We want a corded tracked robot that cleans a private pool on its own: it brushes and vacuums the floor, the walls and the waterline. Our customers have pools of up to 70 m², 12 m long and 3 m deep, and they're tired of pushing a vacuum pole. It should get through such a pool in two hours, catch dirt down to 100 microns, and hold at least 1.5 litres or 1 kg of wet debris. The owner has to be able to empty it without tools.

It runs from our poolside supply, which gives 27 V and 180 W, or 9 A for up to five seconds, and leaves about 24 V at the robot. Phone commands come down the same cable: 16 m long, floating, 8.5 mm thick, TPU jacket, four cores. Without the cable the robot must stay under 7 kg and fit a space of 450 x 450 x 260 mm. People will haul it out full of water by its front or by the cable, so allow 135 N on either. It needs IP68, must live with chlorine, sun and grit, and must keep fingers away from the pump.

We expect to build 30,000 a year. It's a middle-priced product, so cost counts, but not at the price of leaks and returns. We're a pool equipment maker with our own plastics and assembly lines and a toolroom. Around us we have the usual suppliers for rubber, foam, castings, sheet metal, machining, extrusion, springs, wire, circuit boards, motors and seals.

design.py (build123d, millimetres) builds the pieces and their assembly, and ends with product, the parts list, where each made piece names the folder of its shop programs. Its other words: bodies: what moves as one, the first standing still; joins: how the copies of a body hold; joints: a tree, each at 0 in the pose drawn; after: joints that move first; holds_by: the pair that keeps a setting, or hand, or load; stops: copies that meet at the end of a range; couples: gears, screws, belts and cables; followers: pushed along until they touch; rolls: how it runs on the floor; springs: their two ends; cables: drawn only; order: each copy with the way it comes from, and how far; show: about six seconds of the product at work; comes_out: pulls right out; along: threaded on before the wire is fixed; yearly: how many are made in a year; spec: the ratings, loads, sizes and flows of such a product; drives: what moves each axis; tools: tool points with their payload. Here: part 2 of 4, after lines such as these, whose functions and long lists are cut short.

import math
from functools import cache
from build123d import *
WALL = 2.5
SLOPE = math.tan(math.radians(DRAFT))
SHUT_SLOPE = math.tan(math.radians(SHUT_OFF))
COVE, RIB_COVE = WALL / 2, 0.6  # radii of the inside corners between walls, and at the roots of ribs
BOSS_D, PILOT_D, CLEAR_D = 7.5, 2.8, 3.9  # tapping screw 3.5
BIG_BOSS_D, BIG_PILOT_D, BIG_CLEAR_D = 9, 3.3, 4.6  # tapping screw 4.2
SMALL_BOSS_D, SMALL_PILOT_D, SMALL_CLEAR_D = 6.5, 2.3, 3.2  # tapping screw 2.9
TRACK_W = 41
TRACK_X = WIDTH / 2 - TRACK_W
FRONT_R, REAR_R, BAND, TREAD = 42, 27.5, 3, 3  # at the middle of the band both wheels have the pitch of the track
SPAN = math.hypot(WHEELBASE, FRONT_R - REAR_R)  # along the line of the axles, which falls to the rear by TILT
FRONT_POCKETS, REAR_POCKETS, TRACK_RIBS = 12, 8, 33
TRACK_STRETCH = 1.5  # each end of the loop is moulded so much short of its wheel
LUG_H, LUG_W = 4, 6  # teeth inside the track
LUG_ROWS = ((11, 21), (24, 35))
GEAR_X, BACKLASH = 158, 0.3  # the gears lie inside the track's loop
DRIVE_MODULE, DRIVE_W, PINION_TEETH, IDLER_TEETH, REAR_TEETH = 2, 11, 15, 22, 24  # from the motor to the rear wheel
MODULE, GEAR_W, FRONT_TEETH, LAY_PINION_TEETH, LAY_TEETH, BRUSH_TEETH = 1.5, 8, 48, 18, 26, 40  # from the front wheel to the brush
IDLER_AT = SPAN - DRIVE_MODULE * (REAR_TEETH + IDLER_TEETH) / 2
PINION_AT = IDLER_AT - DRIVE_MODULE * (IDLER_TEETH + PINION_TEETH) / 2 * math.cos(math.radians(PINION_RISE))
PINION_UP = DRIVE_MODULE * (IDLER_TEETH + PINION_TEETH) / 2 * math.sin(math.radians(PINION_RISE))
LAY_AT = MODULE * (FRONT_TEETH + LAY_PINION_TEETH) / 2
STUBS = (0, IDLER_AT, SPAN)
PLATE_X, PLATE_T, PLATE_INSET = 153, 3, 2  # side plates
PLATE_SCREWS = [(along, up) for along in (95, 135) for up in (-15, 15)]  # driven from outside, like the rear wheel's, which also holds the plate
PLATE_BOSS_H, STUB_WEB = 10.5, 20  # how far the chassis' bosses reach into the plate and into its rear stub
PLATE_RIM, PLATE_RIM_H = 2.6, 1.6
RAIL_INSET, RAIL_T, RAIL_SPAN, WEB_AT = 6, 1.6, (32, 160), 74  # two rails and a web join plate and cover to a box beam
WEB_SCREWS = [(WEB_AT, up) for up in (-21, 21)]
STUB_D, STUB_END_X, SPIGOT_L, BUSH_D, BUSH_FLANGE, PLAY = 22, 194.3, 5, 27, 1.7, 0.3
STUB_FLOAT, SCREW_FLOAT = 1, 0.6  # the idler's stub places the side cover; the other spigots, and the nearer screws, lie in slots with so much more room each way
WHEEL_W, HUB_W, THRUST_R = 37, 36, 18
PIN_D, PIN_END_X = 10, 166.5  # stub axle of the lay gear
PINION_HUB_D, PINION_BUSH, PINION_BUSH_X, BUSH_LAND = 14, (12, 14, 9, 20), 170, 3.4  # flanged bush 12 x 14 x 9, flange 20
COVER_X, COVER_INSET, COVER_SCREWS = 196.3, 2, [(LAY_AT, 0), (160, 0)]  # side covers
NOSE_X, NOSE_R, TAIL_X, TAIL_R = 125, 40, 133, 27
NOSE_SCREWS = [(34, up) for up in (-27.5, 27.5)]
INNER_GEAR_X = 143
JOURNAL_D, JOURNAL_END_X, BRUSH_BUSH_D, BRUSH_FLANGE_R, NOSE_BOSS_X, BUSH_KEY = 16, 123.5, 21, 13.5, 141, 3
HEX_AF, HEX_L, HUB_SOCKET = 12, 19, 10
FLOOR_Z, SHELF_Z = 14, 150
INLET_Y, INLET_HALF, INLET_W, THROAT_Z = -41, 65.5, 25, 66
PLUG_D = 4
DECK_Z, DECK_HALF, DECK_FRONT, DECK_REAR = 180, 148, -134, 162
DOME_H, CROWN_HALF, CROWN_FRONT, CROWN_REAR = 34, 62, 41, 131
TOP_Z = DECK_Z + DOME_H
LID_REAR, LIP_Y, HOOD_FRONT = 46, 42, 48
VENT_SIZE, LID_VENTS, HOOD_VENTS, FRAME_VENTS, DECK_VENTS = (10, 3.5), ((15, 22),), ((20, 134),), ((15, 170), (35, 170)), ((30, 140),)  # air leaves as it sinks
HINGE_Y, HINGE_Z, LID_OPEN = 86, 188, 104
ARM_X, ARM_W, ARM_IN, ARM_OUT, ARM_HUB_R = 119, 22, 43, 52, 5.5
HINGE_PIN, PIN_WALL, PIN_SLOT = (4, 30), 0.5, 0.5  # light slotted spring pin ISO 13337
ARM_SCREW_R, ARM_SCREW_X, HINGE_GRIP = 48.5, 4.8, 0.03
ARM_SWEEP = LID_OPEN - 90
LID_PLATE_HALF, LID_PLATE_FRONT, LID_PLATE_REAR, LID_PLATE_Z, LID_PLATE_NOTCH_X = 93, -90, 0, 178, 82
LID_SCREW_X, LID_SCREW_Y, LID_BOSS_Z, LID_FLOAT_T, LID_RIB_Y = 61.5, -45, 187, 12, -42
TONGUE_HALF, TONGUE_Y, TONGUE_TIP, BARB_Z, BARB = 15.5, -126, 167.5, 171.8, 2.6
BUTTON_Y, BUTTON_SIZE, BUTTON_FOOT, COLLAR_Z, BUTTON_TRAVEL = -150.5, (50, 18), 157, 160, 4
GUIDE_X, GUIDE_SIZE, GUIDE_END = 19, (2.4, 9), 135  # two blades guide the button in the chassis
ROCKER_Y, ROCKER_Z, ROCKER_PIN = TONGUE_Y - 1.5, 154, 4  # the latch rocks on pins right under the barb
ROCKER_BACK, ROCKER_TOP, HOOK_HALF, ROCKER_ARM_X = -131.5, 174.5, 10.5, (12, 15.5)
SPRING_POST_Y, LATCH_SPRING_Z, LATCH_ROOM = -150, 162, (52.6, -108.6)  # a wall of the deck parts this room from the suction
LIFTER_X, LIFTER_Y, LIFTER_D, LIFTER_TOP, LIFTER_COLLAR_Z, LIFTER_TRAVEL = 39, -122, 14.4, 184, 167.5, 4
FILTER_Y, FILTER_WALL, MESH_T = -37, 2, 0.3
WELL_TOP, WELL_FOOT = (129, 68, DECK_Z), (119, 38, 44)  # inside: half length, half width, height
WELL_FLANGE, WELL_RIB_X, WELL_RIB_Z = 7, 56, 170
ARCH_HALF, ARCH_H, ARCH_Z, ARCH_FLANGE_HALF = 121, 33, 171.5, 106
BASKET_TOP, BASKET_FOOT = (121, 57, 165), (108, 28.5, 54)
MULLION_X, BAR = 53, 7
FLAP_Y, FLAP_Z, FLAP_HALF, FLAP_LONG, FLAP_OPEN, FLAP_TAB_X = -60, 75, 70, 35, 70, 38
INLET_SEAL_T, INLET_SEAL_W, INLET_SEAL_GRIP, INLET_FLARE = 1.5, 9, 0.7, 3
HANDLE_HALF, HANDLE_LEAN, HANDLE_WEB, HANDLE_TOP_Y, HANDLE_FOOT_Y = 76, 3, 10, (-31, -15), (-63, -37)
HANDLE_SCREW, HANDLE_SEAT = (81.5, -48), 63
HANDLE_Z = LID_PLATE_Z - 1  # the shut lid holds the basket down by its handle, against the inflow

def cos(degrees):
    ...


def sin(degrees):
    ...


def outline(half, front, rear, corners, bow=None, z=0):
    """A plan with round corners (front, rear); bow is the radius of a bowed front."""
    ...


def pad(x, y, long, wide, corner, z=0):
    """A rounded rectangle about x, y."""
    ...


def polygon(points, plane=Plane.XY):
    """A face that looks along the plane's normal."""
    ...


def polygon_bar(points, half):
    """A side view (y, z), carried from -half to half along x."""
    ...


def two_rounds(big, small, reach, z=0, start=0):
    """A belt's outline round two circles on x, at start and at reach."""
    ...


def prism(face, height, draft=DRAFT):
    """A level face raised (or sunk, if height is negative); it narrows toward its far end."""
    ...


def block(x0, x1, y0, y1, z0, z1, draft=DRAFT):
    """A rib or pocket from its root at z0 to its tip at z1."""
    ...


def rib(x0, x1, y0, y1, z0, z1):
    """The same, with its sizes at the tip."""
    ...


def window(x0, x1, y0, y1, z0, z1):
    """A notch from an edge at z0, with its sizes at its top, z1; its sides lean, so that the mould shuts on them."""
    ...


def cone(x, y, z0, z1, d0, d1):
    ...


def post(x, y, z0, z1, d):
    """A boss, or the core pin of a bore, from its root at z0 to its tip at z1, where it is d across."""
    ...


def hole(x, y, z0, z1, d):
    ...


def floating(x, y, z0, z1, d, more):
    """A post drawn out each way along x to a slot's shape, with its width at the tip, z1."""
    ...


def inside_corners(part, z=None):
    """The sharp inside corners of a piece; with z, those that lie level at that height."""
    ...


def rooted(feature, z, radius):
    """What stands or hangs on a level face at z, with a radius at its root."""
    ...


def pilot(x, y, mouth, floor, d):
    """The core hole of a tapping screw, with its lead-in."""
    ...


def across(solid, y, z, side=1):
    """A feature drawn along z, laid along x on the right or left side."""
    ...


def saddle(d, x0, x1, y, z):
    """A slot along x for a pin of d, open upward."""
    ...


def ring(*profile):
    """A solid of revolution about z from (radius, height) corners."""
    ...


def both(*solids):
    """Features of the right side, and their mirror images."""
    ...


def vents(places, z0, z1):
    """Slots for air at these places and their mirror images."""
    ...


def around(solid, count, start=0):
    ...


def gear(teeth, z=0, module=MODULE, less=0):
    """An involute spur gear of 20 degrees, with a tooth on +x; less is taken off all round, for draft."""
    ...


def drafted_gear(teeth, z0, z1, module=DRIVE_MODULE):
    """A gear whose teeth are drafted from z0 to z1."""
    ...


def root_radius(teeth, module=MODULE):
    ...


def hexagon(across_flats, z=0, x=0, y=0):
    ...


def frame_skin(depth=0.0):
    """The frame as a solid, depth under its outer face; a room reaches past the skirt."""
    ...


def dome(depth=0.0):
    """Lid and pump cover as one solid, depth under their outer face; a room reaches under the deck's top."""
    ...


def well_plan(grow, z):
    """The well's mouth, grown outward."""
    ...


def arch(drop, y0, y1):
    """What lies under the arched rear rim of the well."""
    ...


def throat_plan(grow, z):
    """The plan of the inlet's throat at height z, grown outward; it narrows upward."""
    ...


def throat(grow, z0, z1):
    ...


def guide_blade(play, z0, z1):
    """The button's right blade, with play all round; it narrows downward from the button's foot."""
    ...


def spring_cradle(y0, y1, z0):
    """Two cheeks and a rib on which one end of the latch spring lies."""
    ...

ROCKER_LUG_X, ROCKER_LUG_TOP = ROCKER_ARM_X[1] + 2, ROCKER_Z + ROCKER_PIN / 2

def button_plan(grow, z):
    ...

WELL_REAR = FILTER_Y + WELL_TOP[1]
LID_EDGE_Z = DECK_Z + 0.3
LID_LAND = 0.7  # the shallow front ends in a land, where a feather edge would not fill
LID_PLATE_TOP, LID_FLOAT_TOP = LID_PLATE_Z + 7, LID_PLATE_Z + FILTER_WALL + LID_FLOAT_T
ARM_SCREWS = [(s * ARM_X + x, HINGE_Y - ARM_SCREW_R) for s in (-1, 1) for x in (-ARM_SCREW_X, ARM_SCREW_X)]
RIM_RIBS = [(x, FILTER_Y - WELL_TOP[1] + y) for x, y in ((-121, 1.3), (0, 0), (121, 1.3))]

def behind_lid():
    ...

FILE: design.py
@cache
def make_lid():
    with BuildPart() as rim:  # it lands on the well's flange and arch, and the suction draws it tight
        add(prism(well_plan(2.9, TOP_Z), DECK_Z + 3.5 - TOP_Z))
        add(prism(well_plan(1.5, DECK_Z + 5), -5))
        add(prism(well_plan(0, DECK_Z - 1), DOME_H + 2), mode=Mode.SUBTRACT)
        add(arch(0, WELL_REAR - 6, WELL_REAR + 6), mode=Mode.SUBTRACT)
    with BuildPart() as inside:
        add([rib(x - 0.6, x + 0.6, y - 3.4, y - 0.9, TOP_Z, DECK_Z + 0.8) for x, y in RIM_RIBS])
        add(both(rib(ARM_X + ARM_W / 2 + 1.6, DECK_HALF, LID_REAR - 1.8, LID_REAR - 0.4, TOP_Z, LID_EDGE_Z)))  # end walls beside the arms
        add([post(x, LID_SCREW_Y, TOP_Z, LID_BOSS_Z, BOSS_D) for x in (-LID_SCREW_X, LID_SCREW_X)])
        add([post(x, y, TOP_Z, HINGE_Z, SMALL_BOSS_D) for x, y in ARM_SCREWS])
        add([rib(x - 1, x + 1, WELL_REAR + 0.6, HINGE_Y - ARM_IN - 0.5, TOP_Z, HINGE_Z) for x, y in ARM_SCREWS])
        add(both(rib(LID_PLATE_HALF + 1, WELL_TOP[0] + 0.5, LID_RIB_Y - 0.7, LID_RIB_Y + 0.7, TOP_Z, DECK_Z + 6)))
        add(both(rib(18, LID_PLATE_HALF + 2, LID_RIB_Y - 0.7, LID_RIB_Y + 0.7, TOP_Z, LID_FLOAT_TOP)))  # air passes between them to the vents
        add(rib(-0.7, 0.7, -105.5, LID_PLATE_REAR, TOP_Z, LID_FLOAT_TOP))
        add(rib(-0.7, 0.7, -105.5, LID_PLATE_FRONT - 1, TOP_Z, DECK_Z + 3))
        add(both(rib(LIFTER_X - 0.7, LIFTER_X + 0.7, LIFTER_Y - 5, LIFTER_Y + 5, TOP_Z, DECK_Z + 0.6)))
        add(rib(-TONGUE_HALF, TONGUE_HALF, TONGUE_Y, TONGUE_Y + 2.3, DECK_Z + 10, TONGUE_TIP))
        add(rib(-TONGUE_HALF, TONGUE_HALF, TONGUE_Y - BARB, TONGUE_Y + 1, DECK_Z + 10, LID_EDGE_Z))
        add(dome(WALL / 2) + block(-140, 140, -128.8, 40, TONGUE_TIP - 1, DECK_Z + 2, 0), mode=Mode.INTERSECT)
    with BuildPart() as lid:
        add(dome())
        split(bisect_by=Plane.XY.offset(LID_EDGE_Z + LID_LAND))
        extrude(lid.faces().sort_by(Axis.Z)[0], LID_LAND)
        add([dome(WALL), behind_lid()], mode=Mode.SUBTRACT)
        add(rim.part & dome(WALL / 2))
        fillet(inside_corners(lid.part).filter_by(lambda edge: edge.center().Z > DECK_Z + 3.6), COVE)
        add(inside.part)
        with BuildSketch(Plane.YZ):  # the barb
            Polygon((TONGUE_Y + 1, BARB_Z), (TONGUE_Y - BARB, BARB_Z), (TONGUE_Y - BARB, BARB_Z - 0.8), (TONGUE_Y, TONGUE_TIP), (TONGUE_Y + 1, TONGUE_TIP), align=None)
        extrude(amount=TONGUE_HALF - 0.5, both=True)
        add(vents(LID_VENTS, TOP_Z - 8, TOP_Z + 1), mode=Mode.SUBTRACT)
        add([pilot(x, LID_SCREW_Y, LID_BOSS_Z, LID_BOSS_Z + 17, PILOT_D) for x in (-LID_SCREW_X, LID_SCREW_X)], mode=Mode.SUBTRACT)
        add([pilot(x, y, HINGE_Z, TOP_Z, SMALL_PILOT_D) & dome(WALL - 0.3) for x, y in ARM_SCREWS], mode=Mode.SUBTRACT)
    return lid.part


def lid_plate_plan(inset, corner, z):
    return outline(LID_PLATE_HALF - inset, LID_PLATE_FRONT + inset, LID_PLATE_REAR - inset, corner, z=z)


@cache
def make_lid_plate():
    top, floor = LID_PLATE_TOP, LID_PLATE_Z + FILTER_WALL
    screws = [(x, LID_SCREW_Y) for x in (-LID_SCREW_X, LID_SCREW_X)]
    with BuildPart() as plate:
        add(prism(lid_plate_plan(0, 3, top), LID_PLATE_Z - top, 1))
        fillet(plate.edges().group_by(Axis.Z)[0], 1)
        add(prism(lid_plate_plan(FILTER_WALL, 1.5, top + 1), floor - top - 1, 1), mode=Mode.SUBTRACT)
        fillet(inside_corners(plate.part), FILTER_WALL / 2)
        add(both(block(LID_PLATE_NOTCH_X - 1, LID_PLATE_NOTCH_X + 1, LID_PLATE_FRONT - 1, LID_PLATE_FRONT + 3, top + 1, top - 2.5, 0)), mode=Mode.SUBTRACT)
        add([post(x, y, floor - 1, LID_BOSS_Z, 14.4) for x, y in screws])
        add([post(x, y, LID_PLATE_Z - 1, LID_BOSS_Z - FILTER_WALL, 10.6) for x, y in screws], mode=Mode.SUBTRACT)
        fillet(inside_corners(plate.part, floor) + inside_corners(plate.part, LID_BOSS_Z - FILTER_WALL), FILTER_WALL / 2)
        add([hole(x, y, LID_PLATE_Z, LID_BOSS_Z + 1, CLEAR_D) for x, y in screws], mode=Mode.SUBTRACT)
    return plate.part


LID_FLOAT_SIZE = (2 * LID_PLATE_HALF - 6, LID_PLATE_REAR - LID_PLATE_FRONT - 6)
LID_FLOAT_CORNER, LID_FLOAT_HOLE_D = 16, 17
LID_FLOAT_Y = (LID_PLATE_FRONT + LID_PLATE_REAR) / 2
LID_FLOAT_HOLES = [(x, LID_SCREW_Y - LID_FLOAT_Y) for x in (-LID_SCREW_X, LID_SCREW_X)]


def make_lid_float():
    with BuildPart() as foam:
        with BuildSketch():
            RectangleRounded(*LID_FLOAT_SIZE, LID_FLOAT_CORNER)
            with Locations(*LID_FLOAT_HOLES):
                Circle(LID_FLOAT_HOLE_D / 2, mode=Mode.SUBTRACT)
        extrude(amount=LID_FLOAT_T)
    return foam.part


def arm_point(r, angle):
    """A point of the arm's side view: the lever hangs along -z from the pin, the goose neck rises on -y."""
    return (-r * cos(angle), -r * sin(angle))


def arm_sector(r0, r1, a0, a1, half):
    with BuildSketch(Plane.YZ.offset(-half)) as sketch:
        with BuildLine():
            ThreePointArc(*[arm_point(r1, a) for a in (a0, (a0 + a1) / 2, a1)])
            Line(arm_point(r1, a1), arm_point(r0, a1))
            ThreePointArc(*[arm_point(r0, a) for a in (a1, (a0 + a1) / 2, a0)])
            Line(arm_point(r0, a0), arm_point(r1, a0))
        make_face()
    return Solid.extrude(sketch.sketch.face(), (2 * half, 0, 0))


ARM_POCKET, ARM_TOP = ARM_W / 2 - 2.3, ARM_OUT * sin(ARM_SWEEP) - 0.45
ARM_CROSS_Z, ARM_CROSS_Y = (-17, -38), (-34, -5)  # where the two rib crosses begin and end


def crossed(a, b, closed):
    """The triangles that a cross of ribs leaves between a and b; the first one is left out unless closed."""
    way, mid = math.copysign(1, b - a), (a + b) / 2
    sides = [[(s * ARM_POCKET, a + 1.4 * way), (s * ARM_POCKET, b - 1.4 * way), (s * 1.3, mid)] for s in (-1, 1)]
    return sides + [[(1.2 - ARM_POCKET, end), (ARM_POCKET - 1.2, end), (0, mid + 1.6 * math.copysign(1, end - mid))] for end in (a, b)[not closed:]]


def arm_pockets(upper):
    """The channels of the screws and the upper cross, open to -y; or the lower cross, open to -z."""
    sunk = arm_sector(ARM_IN + 2.3, ARM_OUT + 12, -ARM_SWEEP, 90, ARM_W) - block(-30, 30, -80, -30, -WALL, 5, 0).rotate(Axis.X, -ARM_SWEEP)
    if upper:
        channels = [[(s * 0.8, 16), (s * ARM_POCKET, 16), (s * ARM_POCKET, ARM_CROSS_Z[0] + 1.4), (s * 0.8, ARM_CROSS_Z[0] - 8)] for s in (-1, 1)]
        cores = [Plane.XZ.location * prism(polygon(shape, Plane.XY.offset(ARM_OUT + 3)), -32) for shape in channels + crossed(*ARM_CROSS_Z, False)]
    else:
        cores = [prism(polygon(shape, Plane.XY.offset(-ARM_OUT - 1)), ARM_OUT + 1 + ARM_CROSS_Z[1] - WALL) for shape in crossed(*ARM_CROSS_Y, True)]
    return [pocket.fillet(RIB_COVE, pocket.edges()) for pocket in ((core & sunk).solid() for core in cores)]


def arm_flanks():
    """The arm's width, which narrows toward the lever's end."""
    return block(-ARM_W / 2 - 0.2, ARM_W / 2 + 0.2, -60, 20, ARM_TOP, -ARM_OUT - 1, 0.5)


@cache
def make_hinge_arm():
    half, top = ARM_W / 2, ARM_OUT * sin(ARM_SWEEP)
    with BuildPart() as arm:
        add(arm_sector(ARM_IN, ARM_OUT, -ARM_SWEEP, 95, half + 1))
        lean = SLOPE * ARM_IN
        add(polygon_bar([(-ARM_HUB_R, 0), (ARM_HUB_R, 0), (ARM_OUT * sin(5), -ARM_OUT * cos(5)), (-ARM_HUB_R - lean, -ARM_IN - 3)], half + 1))  # the lever
        add(across(hole(0, 0, -half - 1, half + 1, 2 * ARM_HUB_R), 0, 0))
        add(arm_flanks(), mode=Mode.INTERSECT)
        add(block(-20, 20, -ARM_IN - 0.1, -20, top + 1, -4), mode=Mode.SUBTRACT)
        add(block(2.6 - half, half - 2.6, 2.9 - ARM_HUB_R, 12, -ARM_OUT - 1, -ARM_HUB_R + 0.5, 0.5), mode=Mode.SUBTRACT)
        fillet(inside_corners(arm.part).filter_by(lambda edge: edge.center().Y > -ARM_IN / 2), COVE)
        for pocket in arm_pockets(True) + arm_pockets(False):
            add(pocket, mode=Mode.SUBTRACT)
        add(across(hole(0, 0, -half - 1, half + 1, HINGE_PIN[0] - HINGE_GRIP), 0, 0), mode=Mode.SUBTRACT)
        y = arm_point(ARM_SCREW_R, -ARM_SWEEP)[0] - 0.3
        add([hole(x, y, 7, top + 2, SMALL_CLEAR_D + 0.4) for x in (-ARM_SCREW_X, ARM_SCREW_X)], mode=Mode.SUBTRACT)
    return arm.part


def button_crown(depth):
    return frame_skin().translate((0, -0.3 + 0.75 * depth, 1.4 - depth))


def latch_room():
    """Notches in the button for the latch spring and the rocker's arms"""
    low, arm = BUTTON_FOOT - 0.01, ROCKER_ARM_X[1] + 0.6
    return window(-6.2, 6.2, BUTTON_Y + 1, BUTTON_Y + 12, low, LATCH_SPRING_Z + BUTTON_TRAVEL + 4) + window(-arm, arm, BUTTON_Y + 1.8, BUTTON_Y + 12, low, BUTTON_FOOT + 4.5)


@cache
def make_button():
    low, arm = BUTTON_FOOT - 0.01, sum(ROCKER_ARM_X) / 2
    with BuildPart() as room:
        add(prism(button_plan(-1.9, low), 24))
        add(button_crown(2), mode=Mode.INTERSECT)
        fillet(room.faces().sort_by(Axis.Z)[-1].edges(), 1)
        add(both(*[rib(x - half, x + half, -162, -138, DECK_Z + 5, low - 1) for x, half in ((arm, 0.9), (GUIDE_X, GUIDE_SIZE[0] / 2))]), mode=Mode.SUBTRACT)  # the inner ribs press the rocker
        flanks = room.faces().filter_by(lambda face: abs(face.normal_at().X) > 0.99 and abs(face.center().X) < GUIDE_X)
        fillet([edge for face in flanks for edge in face.edges() if edge.center().Z > BUTTON_FOOT], RIB_COVE)
    with BuildPart() as button:
        add(prism(button_plan(0.1, BUTTON_FOOT), 26))
        add(button_crown(0), mode=Mode.INTERSECT)
        add(both(block(BUTTON_SIZE[0] / 2 - 1.2, BUTTON_SIZE[0] / 2 + 3, BUTTON_Y - 3, BUTTON_Y + 3, BUTTON_FOOT, COLLAR_Z)))  # lugs that keep it in
        add([room.part, latch_room()], mode=Mode.SUBTRACT)
        add(both(guide_blade(0, BUTTON_FOOT, GUIDE_END)))
        chamfer(button.edges().group_by(Axis.Z)[0], 0.35)
    return button.part


def hook_flanks():
    return window(0.7 - HOOK_HALF, HOOK_HALF - 0.7, ROCKER_BACK - 6, TONGUE_Y + 5, ROCKER_Z, ROCKER_TOP + 1)


@cache
def make_latch_rocker():
    catch, front, nose = BARB_Z + 0.1, ROCKER_BACK - WALL, BUTTON_FOOT - ROCKER_Z
    upright = [(front - 0.3, ROCKER_Z), (ROCKER_BACK, ROCKER_Z), (ROCKER_BACK + SLOPE * (catch - ROCKER_Z), catch), (TONGUE_Y - 0.3, catch), (TONGUE_Y - 0.3, catch + 0.7),
               (TONGUE_Y - 1.9, ROCKER_TOP), (front, ROCKER_TOP)]  # it ends in the hook, with its lead-in
    cheek = [(BUTTON_Y, ROCKER_Z - 0.5), (ROCKER_Y, ROCKER_Z - 0.5), (ROCKER_Y, ROCKER_Z + nose), (ROCKER_BACK, ROCKER_Z + 5), (front - 3, ROCKER_Z + 5), (BUTTON_Y, ROCKER_Z + 2)]
    with BuildPart() as arms:  # the button bears on their round noses
        add(polygon_bar(cheek, ROCKER_ARM_X[1] + 1))
        add([across(hole(0, 0, -ROCKER_ARM_X[1] - 1, ROCKER_ARM_X[1] + 1, 2 * nose), y, ROCKER_Z) for y in (BUTTON_Y, ROCKER_Y)])
        sides = polygon([(x, y) for x, y in zip((*ROCKER_ARM_X, *ROCKER_ARM_X[::-1]), (-160, -160, -120, -120))], Plane.XY.offset(ROCKER_Z))
        add(both(prism(sides, 8) + prism(sides, -4)), mode=Mode.INTERSECT)
    with BuildPart() as rocker:
        add(arms.part)
        add(block(-ROCKER_ARM_X[0] - 1, ROCKER_ARM_X[0] + 1, front - 1, ROCKER_BACK, ROCKER_Z, ROCKER_Z + 4))
        add(polygon_bar(upright, HOOK_HALF + 1) & hook_flanks())
        add(spring_cradle(front - 3.5, front + 1, ROCKER_Z))
        add(both(across(hole(0, 0, ROCKER_ARM_X[1] - 1, ROCKER_LUG_X + 2, ROCKER_PIN), ROCKER_Y, ROCKER_Z)))
    return rocker.part


LIFTER_FOOT = LIFTER_COLLAR_Z - WALL
LIFTER_H = LIFTER_TOP - LIFTER_FOOT


@cache
def make_lifter():
    r = LIFTER_D / 2
    with BuildPart() as lifter:
        add(ring((r - 2, 0), (r + 1.4, 0), (r + 1.4, WALL), (r + 0.1, WALL), (r - 0.1, LIFTER_H), (0, LIFTER_H), (0, LIFTER_H - WALL), (r - 2.2, LIFTER_H - WALL)))
        fillet(lifter.edges().filter_by(GeomType.CIRCLE).group_by(Axis.Z)[-1], 2)
    return lifter.part


LATCH_SPRING = dict(wire=0.7, outer=7, active_coils=7, free_length=22, fitted_length=ROCKER_BACK - WALL - 0.2 - SPRING_POST_Y)
LIFTER_SPRING = dict(wire=0.7, outer=9, active_coils=9, free_length=37.5, fitted_length=LIFTER_TOP - WALL - SHELF_Z)


def coil(sizes):
    with BuildPart() as spring:
        with BuildSketch():
            Circle(sizes["outer"] / 2)
            Circle(sizes["outer"] / 2 - sizes["wire"], mode=Mode.SUBTRACT)
        extrude(amount=sizes["fitted_length"])
    return spring.part


def make_latch_spring():
    return coil(LATCH_SPRING)


def make_lifter_spring():
    return coil(LIFTER_SPRING)


# ================================================================ filters
def hopper_size(top, foot, z):
    """Half length and half width inside a tapered filter at height z."""
    share = (z - foot[2]) / (top[2] - foot[2])
    return foot[0] + (top[0] - foot[0]) * share, foot[1] + (top[1] - foot[1]) * share


def hopper(top, foot, corners, grow, z0, z1):
    """The room in a tapered filter between two heights, grown outward; corners: radius at the top and at the foot."""
    plans = [pad(0, FILTER_Y, *(2 * (h + grow) for h in hopper_size(top, foot, z)), r + grow, z) for z, r in zip((z1, z0), corners)]
    walls = [Face(Wire.make_polygon([a @ 0, a @ 1, b @ 1, b @ 0])) if a.geom_type == GeomType.LINE else Face.make_surface_from_curves(a, b) for a, b in zip(*(p.edges() for p in plans))]
    return Solid(Shell(plans + walls))


WELL = dict(top=WELL_TOP, foot=WELL_FOOT, corners=(14, 8))
BASKET = dict(top=BASKET_TOP, foot=BASKET_FOOT, corners=(11, 6))
WELL_ROWS, BASKET_ROWS = ((53, 107), (116, 170)), ((63, 105.5), (114.5, 158))
WELL_POST, BASKET_POST = 18, 15
WELL_BARS, BASKET_BARS = (-WELL_RIB_X, WELL_RIB_X), (-MULLION_X, 0, MULLION_X)
MESH_LAP, MESH_CORNER, MESH_KEY, MESH_COVER = 3.5, 2, 5, 1


def windows(top, foot, corner_post, rows, bars, long_wall):
    """The windows of one wall as (across, height) corners."""
    edge = lambda z: hopper_size(top, foot, z)[0 if long_wall else 1] - corner_post
    shapes = []
    for z0, z1 in rows:
        for a, b in zip((None, *bars), (*bars, None)):
            start = lambda z: -edge(z) if a is None else a + BAR / 2
            end = lambda z: edge(z) if b is None else b - BAR / 2
            shapes.append([(start(z0), z0), (end(z0), z0), (end(z1), z1), (start(z1), z1)])
    return shapes


def window_cores(top, foot, corner_post, rows, bars, reach=6):
    """What the four slides leave open, by the side that each draws out to; without bars, each wall's whole field."""
    cores = {}
    for name, way, long_wall in (("+Y", (0, 1, 0), True), ("-Y", (0, -1, 0), True), ("+X", (1, 0, 0), False), ("-X", (-1, 0, 0), False)):
        plane = Plane((0, FILTER_Y, 0), x_dir=Vector(0, 0, 1).cross(Vector(way)), z_dir=way)
        faces = [polygon(shape, plane) for shape in windows(top, foot, corner_post, rows, (bars if long_wall else (0,)) if bars else (), long_wall)]
        start, end = foot[long_wall] - 3, top[long_wall] + reach
        cores[name] = [Solid.extrude(f.fillet_2d(2.5, f.vertices()).translate(Vector(way) * start), Vector(way) * (end - start)) for f in faces]
    return cores


def well_windows():
    return window_cores(WELL_TOP, WELL_FOOT, WELL_POST, WELL_ROWS, WELL_BARS)


def basket_windows():
    return window_cores(BASKET_TOP, BASKET_FOOT, BASKET_POST, BASKET_ROWS, BASKET_BARS)


def mesh_wall(top, foot, corner_post, rows, bars, long_wall):
    """A mesh panel that lies flush in the inner face of the rear or right wall: its corners, the slots that key the level bar, that bar's inner strip, and its place."""
    z0, z1 = rows[0][0] - MESH_LAP, rows[-1][1] + MESH_LAP
    (a0, b0), (a1, b1) = (hopper_size(top, foot, z)[::1 if long_wall else -1] for z in (z0, z1))
    high, lap, bars = math.hypot(z1 - z0, b1 - b0), MESH_LAP - corner_post, bars if long_wall else (0,)
    middle, upper = (high * (z - z0) / (z1 - z0) for z in ((rows[0][1] + rows[1][0]) / 2, rows[1][0]))
    reach, lower, lean = a0 + (a1 - a0) * middle / high + lap, middle - MESH_KEY / 2 + 0.5, (b1 - b0) / (z1 - z0) - SLOPE
    proud, edges = min(MESH_COVER, (upper - lower - 1) * lean), (-reach, *bars, reach)
    level = [(lower, 0), (lower + proud / lean, -proud), (upper, -proud), (upper, 0)]  # it runs out in the slots, so that the core draws past; steep walls leave no room for it
    plane = Plane((0, b0, z0), x_dir=(-1, 0, 0), z_dir=(0, z1 - z0, b0 - b1))
    return dict(corners=[(-a0 - lap, 0), (a0 + lap, 0), (a1 + lap, high), (-a1 - lap, high)], bars=bars, high=high,
                slots=[((a + b) / 2, middle, b - a - BAR) for a, b in zip(edges, edges[1:])], level=[(level, reach - (BAR + MESH_KEY) / 2)] if proud == MESH_COVER else [],
                place=plane.location if long_wall else Rot(0, 0, -90) * plane.location)

MESHES = {f"{name} {wall}": mesh_wall(*sizes, wall == "long") for wall in ("long", "short") for name, *sizes in (
    ("well", WELL_TOP, WELL_FOOT, WELL_POST, WELL_ROWS, WELL_BARS), ("basket", BASKET_TOP, BASKET_FOOT, BASKET_POST, BASKET_ROWS, BASKET_BARS))}


def filter_wall(name, turn):
    return Pos(0, FILTER_Y) * Rot(0, 0, turn) * MESHES[name]["place"]


@cache
def mesh_panel(name):
    with BuildPart() as panel:  # woven polyester: 100 micron in the basket, 60 micron in the well
        with BuildSketch() as sketch:
            Polygon(*MESHES[name]["corners"], align=None)
            fillet(sketch.vertices(), MESH_CORNER)
            for x, y, long in MESHES[name]["slots"]:
                with Locations((x, y)):
                    SlotOverall(long, MESH_KEY, mode=Mode.SUBTRACT)
        extrude(amount=MESH_T)
    return panel.part


def mesh_places(name):
    return [(f"{name} {wall}", filter_wall(f"{name} {wall}", turn)) for wall in ("long", "short") for turn in (0, 180)]


def mesh_inserts(name):
    """The four panels as they lie in the mould; the frame is moulded onto them."""
    return [place * mesh_panel(wall) for wall, place in mesh_places(name)]


def mesh_covers(name):
    """Strips inside the bars, which shut the mesh in from both sides."""
    upright = lambda x, high: prism(pad(x, high / 2 - 2, BAR, high + 9, 2.5, 0), -MESH_COVER, 35)
    strips = lambda mesh: [polygon_bar(*strip) for strip in mesh["level"]] + [upright(x, mesh["high"]) for x in mesh["bars"]]
    return [place * strip for wall, place in mesh_places(name) for strip in strips(MESHES[wall])]


BASKET_SEAT = BASKET_FOOT[2] - FILTER_WALL
INLET_SEAL_Z = BASKET_SEAT - INLET_SEAL_T
INLET_PLUGS = [(x, s * (INLET_W / 2 + 5.8)) for x in (-48, 0, 48) for s in (-1, 1)] + [(s * (INLET_HALF + 5.8), 0) for s in (-1, 1)]


@cache
def make_well():
    floor, seat, rear = WELL_FOOT[2], DECK_Z - FILTER_WALL, WELL_REAR + FILTER_WALL
    long, wide = (h + FILTER_WALL + 0.5 for h in BASKET_TOP[:2])
    ribs = both(rib(long, 140, FILTER_Y - 1, FILTER_Y + 1, floor + 20, WELL_RIB_Z))  # six ribs centre the basket
    ribs += [rib(x - 1, x + 1, FILTER_Y + s * wide, FILTER_Y + s * 80, floor + 60, WELL_RIB_Z) for x in (-WELL_RIB_X, WELL_RIB_X) for s in (-1, 1)]
    with BuildPart() as crest:  # the rear wall rises to an arched rim
        add(polygon_bar([(WELL_REAR, DECK_Z - 0.5), (rear + 0.3, DECK_Z - 0.5), (rear + 0.7, TOP_Z), (WELL_REAR + 0.4, TOP_Z)], 120) & arch(0, 0, 60))
        add(block(-ARCH_FLANGE_HALF, ARCH_FLANGE_HALF, WELL_REAR + 1, LIP_Y - 0.6, DECK_Z, TOP_Z, 0) & (arch(0, 0, 60) - arch(FILTER_WALL, -1, 61)))
    with BuildPart() as well:
        add(hopper(**WELL, grow=FILTER_WALL, z0=floor - FILTER_WALL, z1=DECK_Z))
        add(prism(well_plan(WELL_FLANGE, seat), FILTER_WALL, 0) & block(-150, 150, -130, rear + 0.3, 170, 182, 0))
        add(hopper(**WELL, grow=0, z0=floor, z1=DECK_Z + 1), mode=Mode.SUBTRACT)
        add([core for cores in well_windows().values() for core in cores], mode=Mode.SUBTRACT)
        add([r & hopper(**WELL, grow=1, z0=floor, z1=DECK_Z) for r in ribs] + [crest.part])
        add([*mesh_covers("well"), throat(INLET_SEAL_W + 2.5, floor - 1, INLET_SEAL_Z)])  # the seat of the inlet seal
        add([throat(INLET_SEAL_W + 0.5, floor - 3, INLET_SEAL_Z - WALL), *mesh_inserts("well")], mode=Mode.SUBTRACT)
        add([prism(throat_plan(1.3, floor), 10, 0), *(hole(x, INLET_Y + y, floor, BASKET_SEAT, PLUG_D) for x, y in INLET_PLUGS)], mode=Mode.SUBTRACT)
    return well.part


@cache
def make_inlet_seal():
    with BuildPart() as seal:  # its lip hugs the throat, and the basket stands on it; drawn face down
        add(prism(throat_plan(INLET_SEAL_W, INLET_SEAL_Z), -INLET_SEAL_T, 0).translate((0, -INLET_Y, -INLET_SEAL_Z)))
        add(prism(throat_plan(-INLET_SEAL_GRIP, INLET_SEAL_Z), -INLET_SEAL_T, 0).translate((0, -INLET_Y, -INLET_SEAL_Z)), mode=Mode.SUBTRACT)
        add([pull_plug(x, y) for x, y in INLET_PLUGS])
    return seal.part


def chimney_mouth(grow):
    """The flare that leads the basket onto the throat, grown outward"""
    return Solid.make_loft([throat_plan(grow + more, z).outer_wire() for more, z in ((INLET_FLARE, BASKET_SEAT), (-0.1, BASKET_SEAT + 2 * INLET_FLARE))], ruled=True)


FLAP_SEAT = FLAP_Z - 1
FLAP_LUG_X = (FLAP_HALF + 0.5, FLAP_HALF + 3)
FLAP_TAB = 7


@cache
def make_basket():
    floor, top = BASKET_FOOT[2], BASKET_TOP[2]
    under_tab = lambda r: (FLAP_Y - r * cos(FLAP_OPEN) + sin(FLAP_OPEN), FLAP_Z - r * sin(FLAP_OPEN) - cos(FLAP_OPEN))
    stop = [under_tab(2.4), under_tab(FLAP_TAB + 1), (FLAP_Y - 2.2, floor - 1), (FLAP_Y + 5, floor - 1), (FLAP_Y + 5, under_tab(2.4)[1])]
    with BuildPart() as basket:
        add(hopper(**BASKET, grow=FILTER_WALL, z0=BASKET_SEAT, z1=top))
        add(hopper(**BASKET, grow=0, z0=floor, z1=top + 1), mode=Mode.SUBTRACT)
        add([core for cores in basket_windows().values() for core in cores] + mesh_inserts("basket"), mode=Mode.SUBTRACT)
        add([throat(2.7, floor - 1, FLAP_SEAT), chimney_mouth(2.9), *mesh_covers("basket")])  # the inlet's chimney
        add(both(rib(FLAP_LUG_X[0] + 0.25, FLAP_LUG_X[1] - 0.15, FLAP_Y - 4.2, FLAP_Y + 4.2, floor - 1, FLAP_Z + 2)))
        add(both(polygon_bar(stop, FLAP_HALF) & rib(FLAP_TAB_X - 1, FLAP_TAB_X + 1, FLAP_Y - 6, FLAP_Y + 6, floor - 1, FLAP_Z)))  # the open flap's tabs lie flat against these stops
        add(both(post(*HANDLE_SCREW, floor - 1, HANDLE_SEAT, SMALL_BOSS_D)))
        add([throat(0.7, BASKET_SEAT - 1, FLAP_SEAT + 1), chimney_mouth(0.7)], mode=Mode.SUBTRACT)
        add(both(saddle(4.3, FLAP_HALF, FLAP_HALF + 4, FLAP_Y, FLAP_Z), pilot(*HANDLE_SCREW, HANDLE_SEAT, floor, SMALL_PILOT_D)), mode=Mode.SUBTRACT)
    return basket.part


def make_well_mesh_long():
    return mesh_panel("well long")


def make_well_mesh_short():
    return mesh_panel("well short")


def make_basket_mesh_long():
    return mesh_panel("basket long")


def make_basket_mesh_short():
    return mesh_panel("basket short")


@cache
def make_inlet_flap():
    with BuildPart() as flap:  # heavier than water, it sinks shut when the pump stops; the origin is on the pivots' axis
        add(prism(outline(FLAP_HALF, -1, FLAP_LONG + 1.5, (0.5, 3), z=-1), 2, 0))
        add(across(hole(0, 0, -FLAP_LUG_X[1], FLAP_LUG_X[1], 3.9), 0, 0))
        add(both(block(FLAP_TAB_X - 5, FLAP_TAB_X + 5, -FLAP_TAB, 0, -1, 1, 0)))
        with BuildSketch(Plane.XY.offset(1)):
            with Locations((0, FLAP_LONG / 2 + 2)):
                with GridLocations(10, 0, 13, 1):
                    Rectangle(1.2, FLAP_LONG - 5)
        extrude(amount=1.6)
    return flap.part


def along_y(points, y0, y1, corner=0):
    """A front view carried from y0 to y1; it narrows toward y1."""
    face = polygon(points)
    face = face.fillet_2d(corner, face.vertices().group_by(Axis.Y)[-1]) if corner else face
    return Plane.XZ.offset(-y0).location * prism(face, y0 - y1)


def handle_hoop(depth):
    half, top = HANDLE_HALF + 0.2 - depth, HANDLE_Z - depth
    leg = [(half, 30), (half, FLAP_Z + 9), (half - HANDLE_LEAN, top + 0.5)]
    return along_y(leg + [(-x, z) for x, z in leg[::-1]], HANDLE_FOOT_Y[0] - 1 - depth, HANDLE_TOP_Y[1] + 1 + depth, 20 - depth)


HANDLE_FRONT = [(HANDLE_FOOT_Y[0], BASKET_FOOT[2]), (HANDLE_FOOT_Y[0], FLAP_Z + 5), (HANDLE_FOOT_Y[0] + 8, FLAP_Z + 9), (HANDLE_TOP_Y[0], HANDLE_Z - 16),
                (HANDLE_TOP_Y[0], HANDLE_Z + 3)]  # the side view's edges, from the foot upward
HANDLE_REAR = [(HANDLE_FOOT_Y[1], BASKET_FOOT[2] + (HANDLE_FOOT_Y[1] - HANDLE_FOOT_Y[0]) * SHUT_SLOPE), (HANDLE_FOOT_Y[1] + 2, FLAP_Z + 6), (HANDLE_TOP_Y[1], HANDLE_Z - 16), (HANDLE_TOP_Y[1], HANDLE_Z + 3)]


@cache
def make_handle():
    (x, y), side, reach = HANDLE_SCREW, HANDLE_HALF, FLAP_HALF + 1.5  # the flap's edge passes the keepers wherever it slides
    keeper = [(reach, FLAP_Z + 1.9), (side - 1, FLAP_Z + 1.9), (side - 1, FLAP_Z + 4.6), (reach, FLAP_Z + 4.6)]
    sole, crest = HANDLE_SEAT - SLOPE * (y - HANDLE_FOOT_Y[0]), HANDLE_SEAT + WALL + SLOPE * (y - HANDLE_FOOT_Y[0])
    leg = [(side, 30), (side, FLAP_Z + 20), (side - HANDLE_LEAN - HANDLE_WEB, HANDLE_Z - WALL - HANDLE_WEB)]
    with BuildPart() as web:  # under the grip, and down the rear edges of the legs
        add(polygon_bar([(v - WALL, z) for v, z in HANDLE_REAR] + [(v + 1, z) for v, z in HANDLE_REAR[::-1]], side + 5))
        fillet(web.edges().filter_by(Axis.X).group_by(Axis.Z)[-2], 20)
        add(handle_hoop(WALL / 2), mode=Mode.INTERSECT)
        add(along_y(leg + [(-u, z) for u, z in leg[::-1]], HANDLE_FOOT_Y[0], HANDLE_TOP_Y[1] + 2, 12), mode=Mode.SUBTRACT)
    with BuildPart() as handle:
        add(handle_hoop(0))
        add(handle_hoop(WALL), mode=Mode.SUBTRACT)
        add(web.part)
        fillet(inside_corners(handle.part).filter_by(lambda edge: edge.center().Z > HANDLE_REAR[2][1] - 0.01 and edge.center().Y < HANDLE_TOP_Y[1] - 1), COVE)
        add(both(along_y(keeper, HANDLE_FOOT_Y[1] + 4, HANDLE_FOOT_Y[0] - 1)))  # they keep the flap's pivots in their saddles
        add(polygon_bar(HANDLE_FRONT + HANDLE_REAR[::-1], 100), mode=Mode.INTERSECT)
        add(both(along_y([(side - 1, sole), (x + 4.5, sole), (x + 4.5, crest), (side - 1, crest)], HANDLE_FOOT_Y[0], y + 5.5)))  # feet, screwed to the basket
        add(both(hole(x, y, sole - 1, crest + 1, SMALL_CLEAR_D)), mode=Mode.SUBTRACT)
    return handle.part


# ================================================================ running gear; z points outward along each axle
def loop_plan(grow, z=0, short=0):
    """The inner face of the track, grown outward, with each end drawn in by short; the origin is on the front axle."""
    return two_rounds(FRONT_R + grow, REAR_R + grow, SPAN - short, z, short)


def track_stations():
    """A place for each rib on the inner face of the loop, x along the track and y outward; they are evenly spaced along the middle of the band."""
    big, small, span = FRONT_R + BAND / 2, REAR_R + BAND / 2, SPAN - 2 * TRACK_STRETCH
    lean = math.degrees(math.asin((big - small) / span))
    front, straight, rear = math.radians(90 + lean) * big, span * cos(lean), math.radians(90 - lean) * small
    pitch, places = 2 * (front + straight + rear) / TRACK_RIBS, []
    for way in ((k + 0.5) * pitch for k in range(math.ceil(TRACK_RIBS / 2))):
        turn = 90 - math.degrees(min(way, front) / big + max(way - front - straight, 0) / small)
        centre, run, r = (TRACK_STRETCH + span, 0, REAR_R) if way > front + straight else (TRACK_STRETCH, max(way - front, 0), FRONT_R)
        places += [Location((centre, 0), turn) * Location((run, r)), Location((centre, 0), 180 - turn) * Location((-run, r))]
    return places[:TRACK_RIBS]


@cache
def make_track():
    with BuildPart() as tread:
        with BuildSketch():
            Polygon((-5.5, BAND - 1), (5.5, BAND - 1), (4, BAND + TREAD), (-4, BAND + TREAD), align=None)
        extrude(amount=TRACK_W)
        chamfer(tread.edges().group_by(Axis.Y)[-1].filter_by(Axis.X), 2)
    tooth = [(-LUG_W / 2, 1), (-LUG_W / 2, 0), (1 - LUG_W / 2, -LUG_H), (LUG_W / 2 - 1, -LUG_H), (LUG_W / 2, 0), (LUG_W / 2, 1)]
    lugs = [prism(polygon(tooth, Plane.XY.offset(z0)), z1 - z0, 0) for z0, z1 in LUG_ROWS]
    with BuildPart() as track:
        with BuildSketch():
            add(loop_plan(BAND, short=TRACK_STRETCH))
            add(loop_plan(0, short=TRACK_STRETCH), mode=Mode.SUBTRACT)
        extrude(amount=TRACK_W)
        add([place * feature for place in track_stations() for feature in (tread.part, *lugs)])
    return track.part


GUIDE_Z = (LUG_ROWS[0][1] + TRACK_X - GEAR_X + 0.4, LUG_ROWS[1][0] + TRACK_X - GEAR_X - 0.4)  # the flange between the rows of teeth
LUG_ROOM, GUIDE_TAB_W, REAR_PHASE = LUG_H + 0.3, 2.2, 180 / REAR_TEETH
WHEEL_RIB_OFF = 4.7  # from the middle of a tooth of the track to the rib on each side of it


def wheel_bore():
    """The bore that runs on a wheel bush, with its lead-in."""
    bore = BUSH_D + PLAY
    return post(0, 0, -1, HUB_W + 1, bore - 2 * SLOPE * (HUB_W + 1)) + cone(0, 0, 0, 0.6, bore + 1.2, bore - 0.1)


def wheel(radius, pockets, first, teeth, wide, root, widest):
    """A drum with pockets for the track's teeth, the first at that angle, and the teeth of a gear on its inner end; drum and ribs are drafted from the height widest."""
    web, rim, bore, drum = wide + WALL, root - 2, BUSH_D / 2 + PLAY / 2, radius - LUG_ROOM
    outside = [(drum - SLOPE * abs(z - widest), z) for z in sorted({wide, widest, WHEEL_W})]
    within = lambda edge: (p := edge @ 0.5).Z < HUB_W - 2.1 and math.hypot(p.X, p.Y) < (drum - 2 if p.Z > wide + 1 else rim + 1)
    with BuildPart() as part:
        add(teeth)
        add(cone(0, 0, -1, wide, 2 * rim + 0.3, 2 * rim), mode=Mode.SUBTRACT)
        add(ring((bore, wide), *outside, (drum - 2.4, WHEEL_W), (drum - 2.7, web), (bore, web)))
        add(ring((0, 0), (bore + 2.27, 0), (bore + 2.4, wide), (bore + 2.4, web), (bore + 2.1, HUB_W), (0, HUB_W)))
        add(around(rib(bore + 1, drum - 1.5, -0.8, 0.8, web - 1, HUB_W - 2), pockets // 2))
        fillet(inside_corners(part.part).filter_by(within), COVE)
        for end in (wide + 0.4, WHEEL_W - 1)[widest == wide:]:
            bar = block(drum - 1.2, radius - 0.05, -1.3, 1.3, widest, end)
            add([b for side in (-1, 1) for b in around(bar, pockets, first + side * math.degrees(WHEEL_RIB_OFF / (radius - LUG_H / 2)))])
        add(wheel_bore(), mode=Mode.SUBTRACT)
    return part.part


@cache
def make_front_wheel():
    with BuildPart() as part:
        add(wheel(FRONT_R, FRONT_POCKETS, 180 / FRONT_POCKETS, drafted_gear(FRONT_TEETH, GEAR_W, 0, MODULE), GEAR_W, root_radius(FRONT_TEETH), sum(GUIDE_Z) / 2))
        add(ring(*zip((FRONT_R - LUG_ROOM - 1, FRONT_R, FRONT_R, FRONT_R - LUG_ROOM - 1), sorted(2 * GUIDE_Z))))  # the guide flange
        add(around(hole(25, 0, GEAR_W - 1, GEAR_W + WALL + 1, 11), FRONT_POCKETS // 2, 360 / FRONT_POCKETS), mode=Mode.SUBTRACT)  # the web drains
    return part.part


@cache
def make_rear_wheel():
    drum, half = REAR_R - LUG_ROOM, GUIDE_TAB_W / 2
    with BuildPart() as part:
        add(wheel(REAR_R, REAR_POCKETS, 0, drafted_gear(REAR_TEETH, DRIVE_W, 0).rotate(Axis.Z, REAR_PHASE), DRIVE_W, root_radius(REAR_TEETH, DRIVE_MODULE), DRIVE_W))
        with BuildSketch(Plane.XZ):  # in each pocket a tab guides the track; it stands over a gap of the gear, through which the mould forms it
            Polygon((drum - 1, DRIVE_W), (drum, DRIVE_W), (drum + 0.12, GUIDE_Z[0]), (REAR_R - 0.1, GUIDE_Z[0]), (REAR_R - 0.1, GUIDE_Z[1]), (drum - 1, GUIDE_Z[1]), align=None)
        add(around(extrude(amount=half, both=True, mode=Mode.PRIVATE), REAR_POCKETS))
    return part.part


STUB_L = STUB_END_X - PLATE_X - PLATE_T
KEY_W, KEY_L = 4, 14


@cache
def make_wheel_bush():
    end, r, bore = STUB_L - 0.1, BUSH_D / 2, STUB_D / 2 + PLAY / 2
    with BuildPart() as bush:
        add(ring((bore + 0.5, 0), (r + 4, 0), (r + 4, BUSH_FLANGE), (r, BUSH_FLANGE), (r - SLOPE * (end - BUSH_FLANGE), end - 0.5), (r - SLOPE * end - 0.4, end),
                 (bore - SLOPE * end, end), (bore, 0.5)))
        add(around(block(bore - 2.2, bore + 0.5, 0.15 - KEY_W / 2, KEY_W / 2 - 0.15, end - 4, end - KEY_L + 0.5), 2))  # keys in the stub's slots
    return bush.part


PINION_HOLES = [(PINION_AT, up) for up in (-PINION_UP, PINION_UP)]
RAIL_H, STUB_BORE = COVER_X - PLATE_X, STUB_D - 5.6


def rail(inset, thick, z0, z1, span):
    """Two ribs along the track's runs from z0 to their tips at z1, which lie inset inside the loop."""
    edge = lambda along, inset: (FRONT_R - along * (FRONT_R - REAR_R) / SPAN - inset)
    grow = SLOPE * abs(z1 - z0)
    corners = [(along, edge(along, i)) for along, i in zip((*span, *span[::-1]), (inset - grow, inset - grow, inset + thick + grow, inset + thick + grow))]
    return [prism(polygon([(x, s * y) for x, y in corners], Plane.XY.offset(z0)), z1 - z0) for s in (-1, 1)]


@cache
def make_side_plate():
    end, seat = STUB_END_X - PLATE_X, STUB_END_X - PLATE_X - SPIGOT_L
    with BuildPart() as beam:  # two rails and a web
        add(rail(RAIL_INSET, RAIL_T, PLATE_T - 1, RAIL_H, RAIL_SPAN))
        chamfer(beam.edges().group_by(Axis.Z)[-1].group_by(lambda edge: round(edge.length))[-1].sort_by(Axis.Y)[1:3], 0.5)  # it leads the cover's rails in
        add(rib(WEB_AT - RAIL_T / 2, WEB_AT + RAIL_T / 2, -31, 31, PLATE_T - 1, RAIL_H - 7))
        add([post(x, y, PLATE_T - 1, RAIL_H - WALL, BIG_BOSS_D) for x, y in WEB_SCREWS])
        fillet(inside_corners(beam.part).filter_by(lambda edge: edge.length > RAIL_H / 2), COVE)
    with BuildPart() as plate:  # the same on both sides
        add(prism(loop_plan(-PLATE_INSET), PLATE_T + PLATE_RIM_H))
        add(prism(loop_plan(-PLATE_INSET - PLATE_RIM, PLATE_T + PLATE_RIM_H), -PLATE_RIM_H), mode=Mode.SUBTRACT)
        add(rooted(beam.part, PLATE_T, RIB_COVE))
        add([rooted(post(x, 0, PLATE_T, end, STUB_D - 2 * SLOPE * STUB_L), PLATE_T, RIB_COVE) for x in STUBS])
        add([rooted(post(x, y, PLATE_T - 1, PLATE_BOSS_H + WALL, BIG_BOSS_D + 5), PLATE_T, COVE) for x, y in PLATE_SCREWS])
        add(rooted(post(*COVER_SCREWS[1], PLATE_T - 1, PIN_END_X - PLATE_X, PIN_D), PLATE_T, COVE))
        for x in STUBS:  # the stubs are cored from both ends, outside round a screw boss
            add(post(x, 0, -1, STUB_WEB, STUB_D - 5.4), mode=Mode.SUBTRACT)
            add(post(x, 0, end + 1, STUB_WEB + WALL, STUB_BORE - 2 * SLOPE * (end - STUB_WEB - WALL)) - post(x, 0, STUB_WEB, seat, BIG_BOSS_D - 0.4), mode=Mode.SUBTRACT)
            if x != IDLER_AT:
                add(floating(x, 0, end + 1, seat - 1, STUB_BORE - 2 * SLOPE * SPIGOT_L, STUB_FLOAT) - post(x, 0, STUB_WEB, seat, BIG_BOSS_D - 0.4), mode=Mode.SUBTRACT)
            add([block(x + s * (STUB_D / 2 - 1.5) - 3, x + s * (STUB_D / 2 - 1.5) + 3, -KEY_W / 2 - 0.1, KEY_W / 2 + 0.1, end + 0.5, end - KEY_L) for s in (-1, 1)], mode=Mode.SUBTRACT)
        add([pilot(x, 0, seat, STUB_WEB + 2, BIG_PILOT_D) for x in STUBS[:2]] + [pilot(*COVER_SCREWS[1], PIN_END_X - PLATE_X, -1, BIG_PILOT_D)], mode=Mode.SUBTRACT)
        add([core for x, y in WEB_SCREWS for core in (pilot(x, y, RAIL_H - WALL, RAIL_H - 16, BIG_PILOT_D), post(x, y, -1, RAIL_H - 18, 4.8))], mode=Mode.SUBTRACT)
        add([post(SPAN, 0, end, STUB_WEB + 1, BIG_CLEAR_D), hole(SPAN, 0, STUB_WEB - 1, STUB_WEB + 1, BIG_CLEAR_D)], mode=Mode.SUBTRACT)
        add([post(x, y, -1, PLATE_BOSS_H, BIG_BOSS_D + PLAY) + hole(x, y, 0, PLATE_BOSS_H + WALL + 1, BIG_CLEAR_D) for x, y in PLATE_SCREWS], mode=Mode.SUBTRACT)
        with BuildSketch(Plane.XY.offset(-1)):
            with Locations(*PINION_HOLES):
                Circle(PINION_HUB_D / 2 + 1)
            with Locations((LAY_AT, 0)):
                Circle(16.6)
            with Locations(*NOSE_SCREWS):
                Circle(CLEAR_D / 2)
        extrude(amount=PLATE_T + 1.5, mode=Mode.SUBTRACT)
    return plate.part


@cache
def make_side_cover():
    reach, bush, stub = (x - COVER_X for x in (PIN_END_X, PINION_BUSH_X, STUB_END_X))
    spigot, seat, held = STUB_BORE / 2 - 0.1, bush + BUSH_LAND, COVER_SCREWS[1][0]
    brace = rib(0, math.hypot(PINION_AT - held, PINION_UP), -0.8, 0.8, 1, bush + 0.5)
    with BuildPart() as pillars:  # for the screws and the pinion's bush
        add([post(x, y, 1, reach, 13) for x, y in COVER_SCREWS] + [post(x, y, 1, bush, PINION_BUSH[1] + 4.6) for x, y in PINION_HOLES])
        add([Pos(held, 0) * brace.rotate(Axis.Z, math.degrees(math.atan2(y, x - held))) for x, y in PINION_HOLES] + [rib(PINION_AT - 0.8, PINION_AT + 0.8, -8, 8, 1, bush + 0.5)])
        fillet(inside_corners(pillars.part).filter_by(lambda edge: edge.length > WALL), 1)
    with BuildPart() as cover:  # it ties the outer ends of the stubs together and carries the pinion's bush; the same on both sides
        add(prism(loop_plan(-COVER_INSET), WALL, 1))
        fillet(cover.edges().group_by(Axis.Z)[-1], 1.5)
        with BuildSketch(Plane.XY.offset(WALL)):  # a bead round the middle panel
            add(two_rounds(18, 18, 134, start=98))
            add(two_rounds(15, 15, 134, start=98), mode=Mode.SUBTRACT)
        extrude(amount=1)
        add(rooted(pillars.part, 0, RIB_COVE))
        add([rooted(r, 0, RIB_COVE) for r in rail(RAIL_INSET + RAIL_T + 0.2, RAIL_T, 1, -6, (RAIL_SPAN[0] + 6, RAIL_SPAN[1]))])  # they nest between the plate's rails
        add([post(x, y, 1, -WALL, 13) for x, y in WEB_SCREWS])
        for x in STUBS:  # a face that keeps the wheel on, and a spigot in the stub
            add(Pos(x, 0) * ring((0, stub - SPIGOT_L), (spigot - 0.9, stub - SPIGOT_L), (spigot - 0.05, stub - SPIGOT_L + 1.5), (spigot, stub), (THRUST_R, stub), (THRUST_R + 1, 0), (THRUST_R + 1, 1), (0, 1)))
            add(Pos(x, 0) * ring((0, stub - SPIGOT_L - 1), (BIG_CLEAR_D / 2, stub - SPIGOT_L - 1), (BIG_CLEAR_D / 2, stub - SPIGOT_L + WALL), (5.2, stub - SPIGOT_L + WALL), (5.4, stub + WALL),
                                 (THRUST_R - 2, stub + WALL), (THRUST_R - 0.5, WALL + 1), (0, WALL + 1)), mode=Mode.SUBTRACT)
        add([floating(x, y, WALL + 2, z, 8.8, SCREW_FLOAT) for z, places in ((reach + WALL, COVER_SCREWS), (0, WEB_SCREWS)) for x, y in places], mode=Mode.SUBTRACT)
        with BuildSketch(Plane.XY.offset(1)):
            with Locations(*COVER_SCREWS, *WEB_SCREWS):
                SlotOverall(BIG_CLEAR_D + 2 * SCREW_FLOAT, BIG_CLEAR_D)
            with Locations(*[(x, 0) for x in STUBS if x != IDLER_AT]):
                SlotOverall(BIG_CLEAR_D + 2 * STUB_FLOAT, BIG_CLEAR_D)
        extrude(amount=reach - 2, mode=Mode.SUBTRACT)
        for x, y in PINION_HOLES:
            add([post(x, y, WALL + 1, seat, PINION_BUSH[1]), hole(x, y, bush, seat, PINION_BUSH[1] - 0.04), cone(x, y, bush, bush + 0.5, PINION_BUSH[1] + 0.8, PINION_BUSH[1] - 0.1)], mode=Mode.SUBTRACT)
        with BuildSketch(Plane.XY.offset(-1)):  # drain slots
            with Locations((116, 0)):
                with GridLocations(11, 0, 5, 1):
                    SlotOverall(22, 5, rotation=90)
        extrude(amount=WALL + 2, mode=Mode.SUBTRACT)
    return cover.part


def nose(depth):
    """The brush holder as a solid, depth under its outer face; a room reaches past its rim."""
    with BuildPart() as body:
        add(cone(0, 0, depth, NOSE_X - PLATE_X + depth, 2 * (NOSE_R - depth) - 0.1, 2 * (NOSE_R - depth) - 0.9))
        fillet(body.edges().group_by(Axis.Z)[0], 4 - depth)
        add(prism(two_rounds(NOSE_R - depth, TAIL_R - depth, LAY_AT, depth), TAIL_X - PLATE_X))  # round the lay gear
    return body.part


@cache
def make_brush_holder():
    floor, tail, boss = NOSE_X - PLATE_X + WALL, TAIL_X - PLATE_X + WALL, NOSE_BOSS_X - PLATE_X
    with BuildPart() as holder:
        add(nose(0))
        add(nose(WALL), mode=Mode.SUBTRACT)
        fillet(inside_corners(holder.part, tail), COVE)
        add(rooted(post(0, 0, floor - 1, boss, BRUSH_BUSH_D + 4.6), floor, COVE))
        add([post(x, y, floor - 1 if math.hypot(x, y) < NOSE_R else tail - 1, 0, BOSS_D - 0.5) for x, y in NOSE_SCREWS])
        add([rooted(post(LAY_AT, 0, tail - 1, INNER_GEAR_X - PLATE_X - 0.3, 14), tail, COVE), post(LAY_AT, 0, tail - 1, PIN_END_X - PLATE_X, PIN_D - 0.5)])
        add(post(0, 0, boss + 1, floor - WALL - 1, BRUSH_BUSH_D - 0.4), mode=Mode.SUBTRACT)
        add(around(block(JOURNAL_D / 2, BRUSH_FLANGE_R + 1, -BUSH_KEY / 2, BUSH_KEY / 2, boss + 0.5, boss - BUSH_KEY - 0.3), 2), mode=Mode.SUBTRACT)  # for the keys of the bush
        add([pilot(x, y, 0, tail, PILOT_D) for x, y in NOSE_SCREWS], mode=Mode.SUBTRACT)
        add(pilot(LAY_AT, 0, PIN_END_X - PLATE_X, 0, BIG_PILOT_D), mode=Mode.SUBTRACT)
        add([post(LAY_AT, 0, tail - WALL - 1, -2.5, 4.4), post(LAY_AT, 0, tail - WALL - 1, INNER_GEAR_X - PLATE_X - 3, 8.6)], mode=Mode.SUBTRACT)
    return holder.part


@cache
def make_brush_bush():
    long, r, bore = NOSE_BOSS_X - NOSE_X, (BRUSH_BUSH_D - 0.8) / 2 + SLOPE, JOURNAL_D / 2 + PLAY / 2
    with BuildPart() as bush:  # captive behind the brush pin
        add(ring((bore - SLOPE * long, -long), (r - 0.4, -long), (r, 0.5 - long), (r + SLOPE * long, 0), (BRUSH_FLANGE_R, 0), (BRUSH_FLANGE_R, BUSH_FLANGE), (bore + 0.5, BUSH_FLANGE), (bore, BUSH_FLANGE - 0.5)))
        add(around(block(r - 0.5, BRUSH_FLANGE_R - 1, 0.15 - BUSH_KEY / 2, BUSH_KEY / 2 - 0.15, 0.5, -BUSH_KEY), 2))
    return bush.part


def brush_pin(toothed):
    """A journal and a hexagon for the brush's hub, on a gear or a plain flange."""
    shoulder, tip = JOURNAL_END_X - INNER_GEAR_X, JOURNAL_END_X - INNER_GEAR_X - HEX_L
    with BuildPart() as pin:
        if toothed:
            extrude(gear(BRUSH_TEETH), GEAR_W, dir=(0, 0, 1))
            add(post(0, 0, GEAR_W + 1, WALL, 2 * root_radius(BRUSH_TEETH) - 5), mode=Mode.SUBTRACT)
            add(around(rib(11, root_radius(BRUSH_TEETH) - 2, -0.8, 0.8, WALL - 1, GEAR_W - 1), 5))
        else:
            add(hole(0, 0, 0, WALL, 30))
        add(post(0, 0, 1, PLATE_X - INNER_GEAR_X - 0.3, 25))  # bears on the side plate
        add(post(0, 0, PLATE_X - INNER_GEAR_X, WALL, 20.4), mode=Mode.SUBTRACT)
        if toothed:
            fillet(inside_corners(pin.part).filter_by(lambda edge: math.hypot((edge @ 0.5).X, (edge @ 0.5).Y) < root_radius(BRUSH_TEETH) - 1), 1)
        add(cone(0, 0, 0, shoulder, JOURNAL_D, JOURNAL_D + 2 * SLOPE * shoulder))
        add(prism(hexagon(HEX_AF, shoulder), tip - shoulder))
        chamfer(pin.edges().group_by(Axis.Z)[0], 0.7)
        add([post(0, 0, WALL + 1, shoulder + WALL, JOURNAL_D - 5.2), post(0, 0, shoulder + WALL + 1, tip - 1, 6.6)], mode=Mode.SUBTRACT)
    return pin.part


@cache
def make_brush_gear():
    return brush_pin(True)


@cache
def make_brush_pin():
    return brush_pin(False)


GEAR_SIDE = 1
GEAR_BORE, GEAR_FACE, DRIVE_FACE = PIN_D + PLAY, GEAR_W - GEAR_SIDE, DRIVE_W - GEAR_SIDE  # teeth that pass a wheel's drum are narrower than the wheel's


LAY_GEAR_L = PIN_END_X - INNER_GEAR_X - PLAY


@cache
def make_lay_gear():
    neck, hub = GEAR_X - INNER_GEAR_X - GEAR_SIDE, GEAR_BORE / 2 + 2.3
    with BuildPart() as lay:
        extrude(gear(LAY_TEETH), GEAR_W, dir=(0, 0, 1))
        add(cone(0, 0, GEAR_W, neck, 32.3, 31.7))
        extrude(gear(LAY_PINION_TEETH, neck), GEAR_FACE + GEAR_SIDE - PLAY, dir=(0, 0, 1))
        add(ring((hub - 0.1, -0.1), (15, -0.1), (14.9, GEAR_W - WALL), (13.5, GEAR_W - WALL), (13.4, neck - WALL), (hub + 0.1, neck - WALL)), mode=Mode.SUBTRACT)
        add(cone(0, 0, neck + 1, LAY_GEAR_L, 18.8, 19), mode=Mode.SUBTRACT)
        add(post(0, 0, neck + 1, LAY_GEAR_L, 2 * hub))
        add(post(0, 0, -1, LAY_GEAR_L, GEAR_BORE - 0.45), mode=Mode.SUBTRACT)
    return lay.part
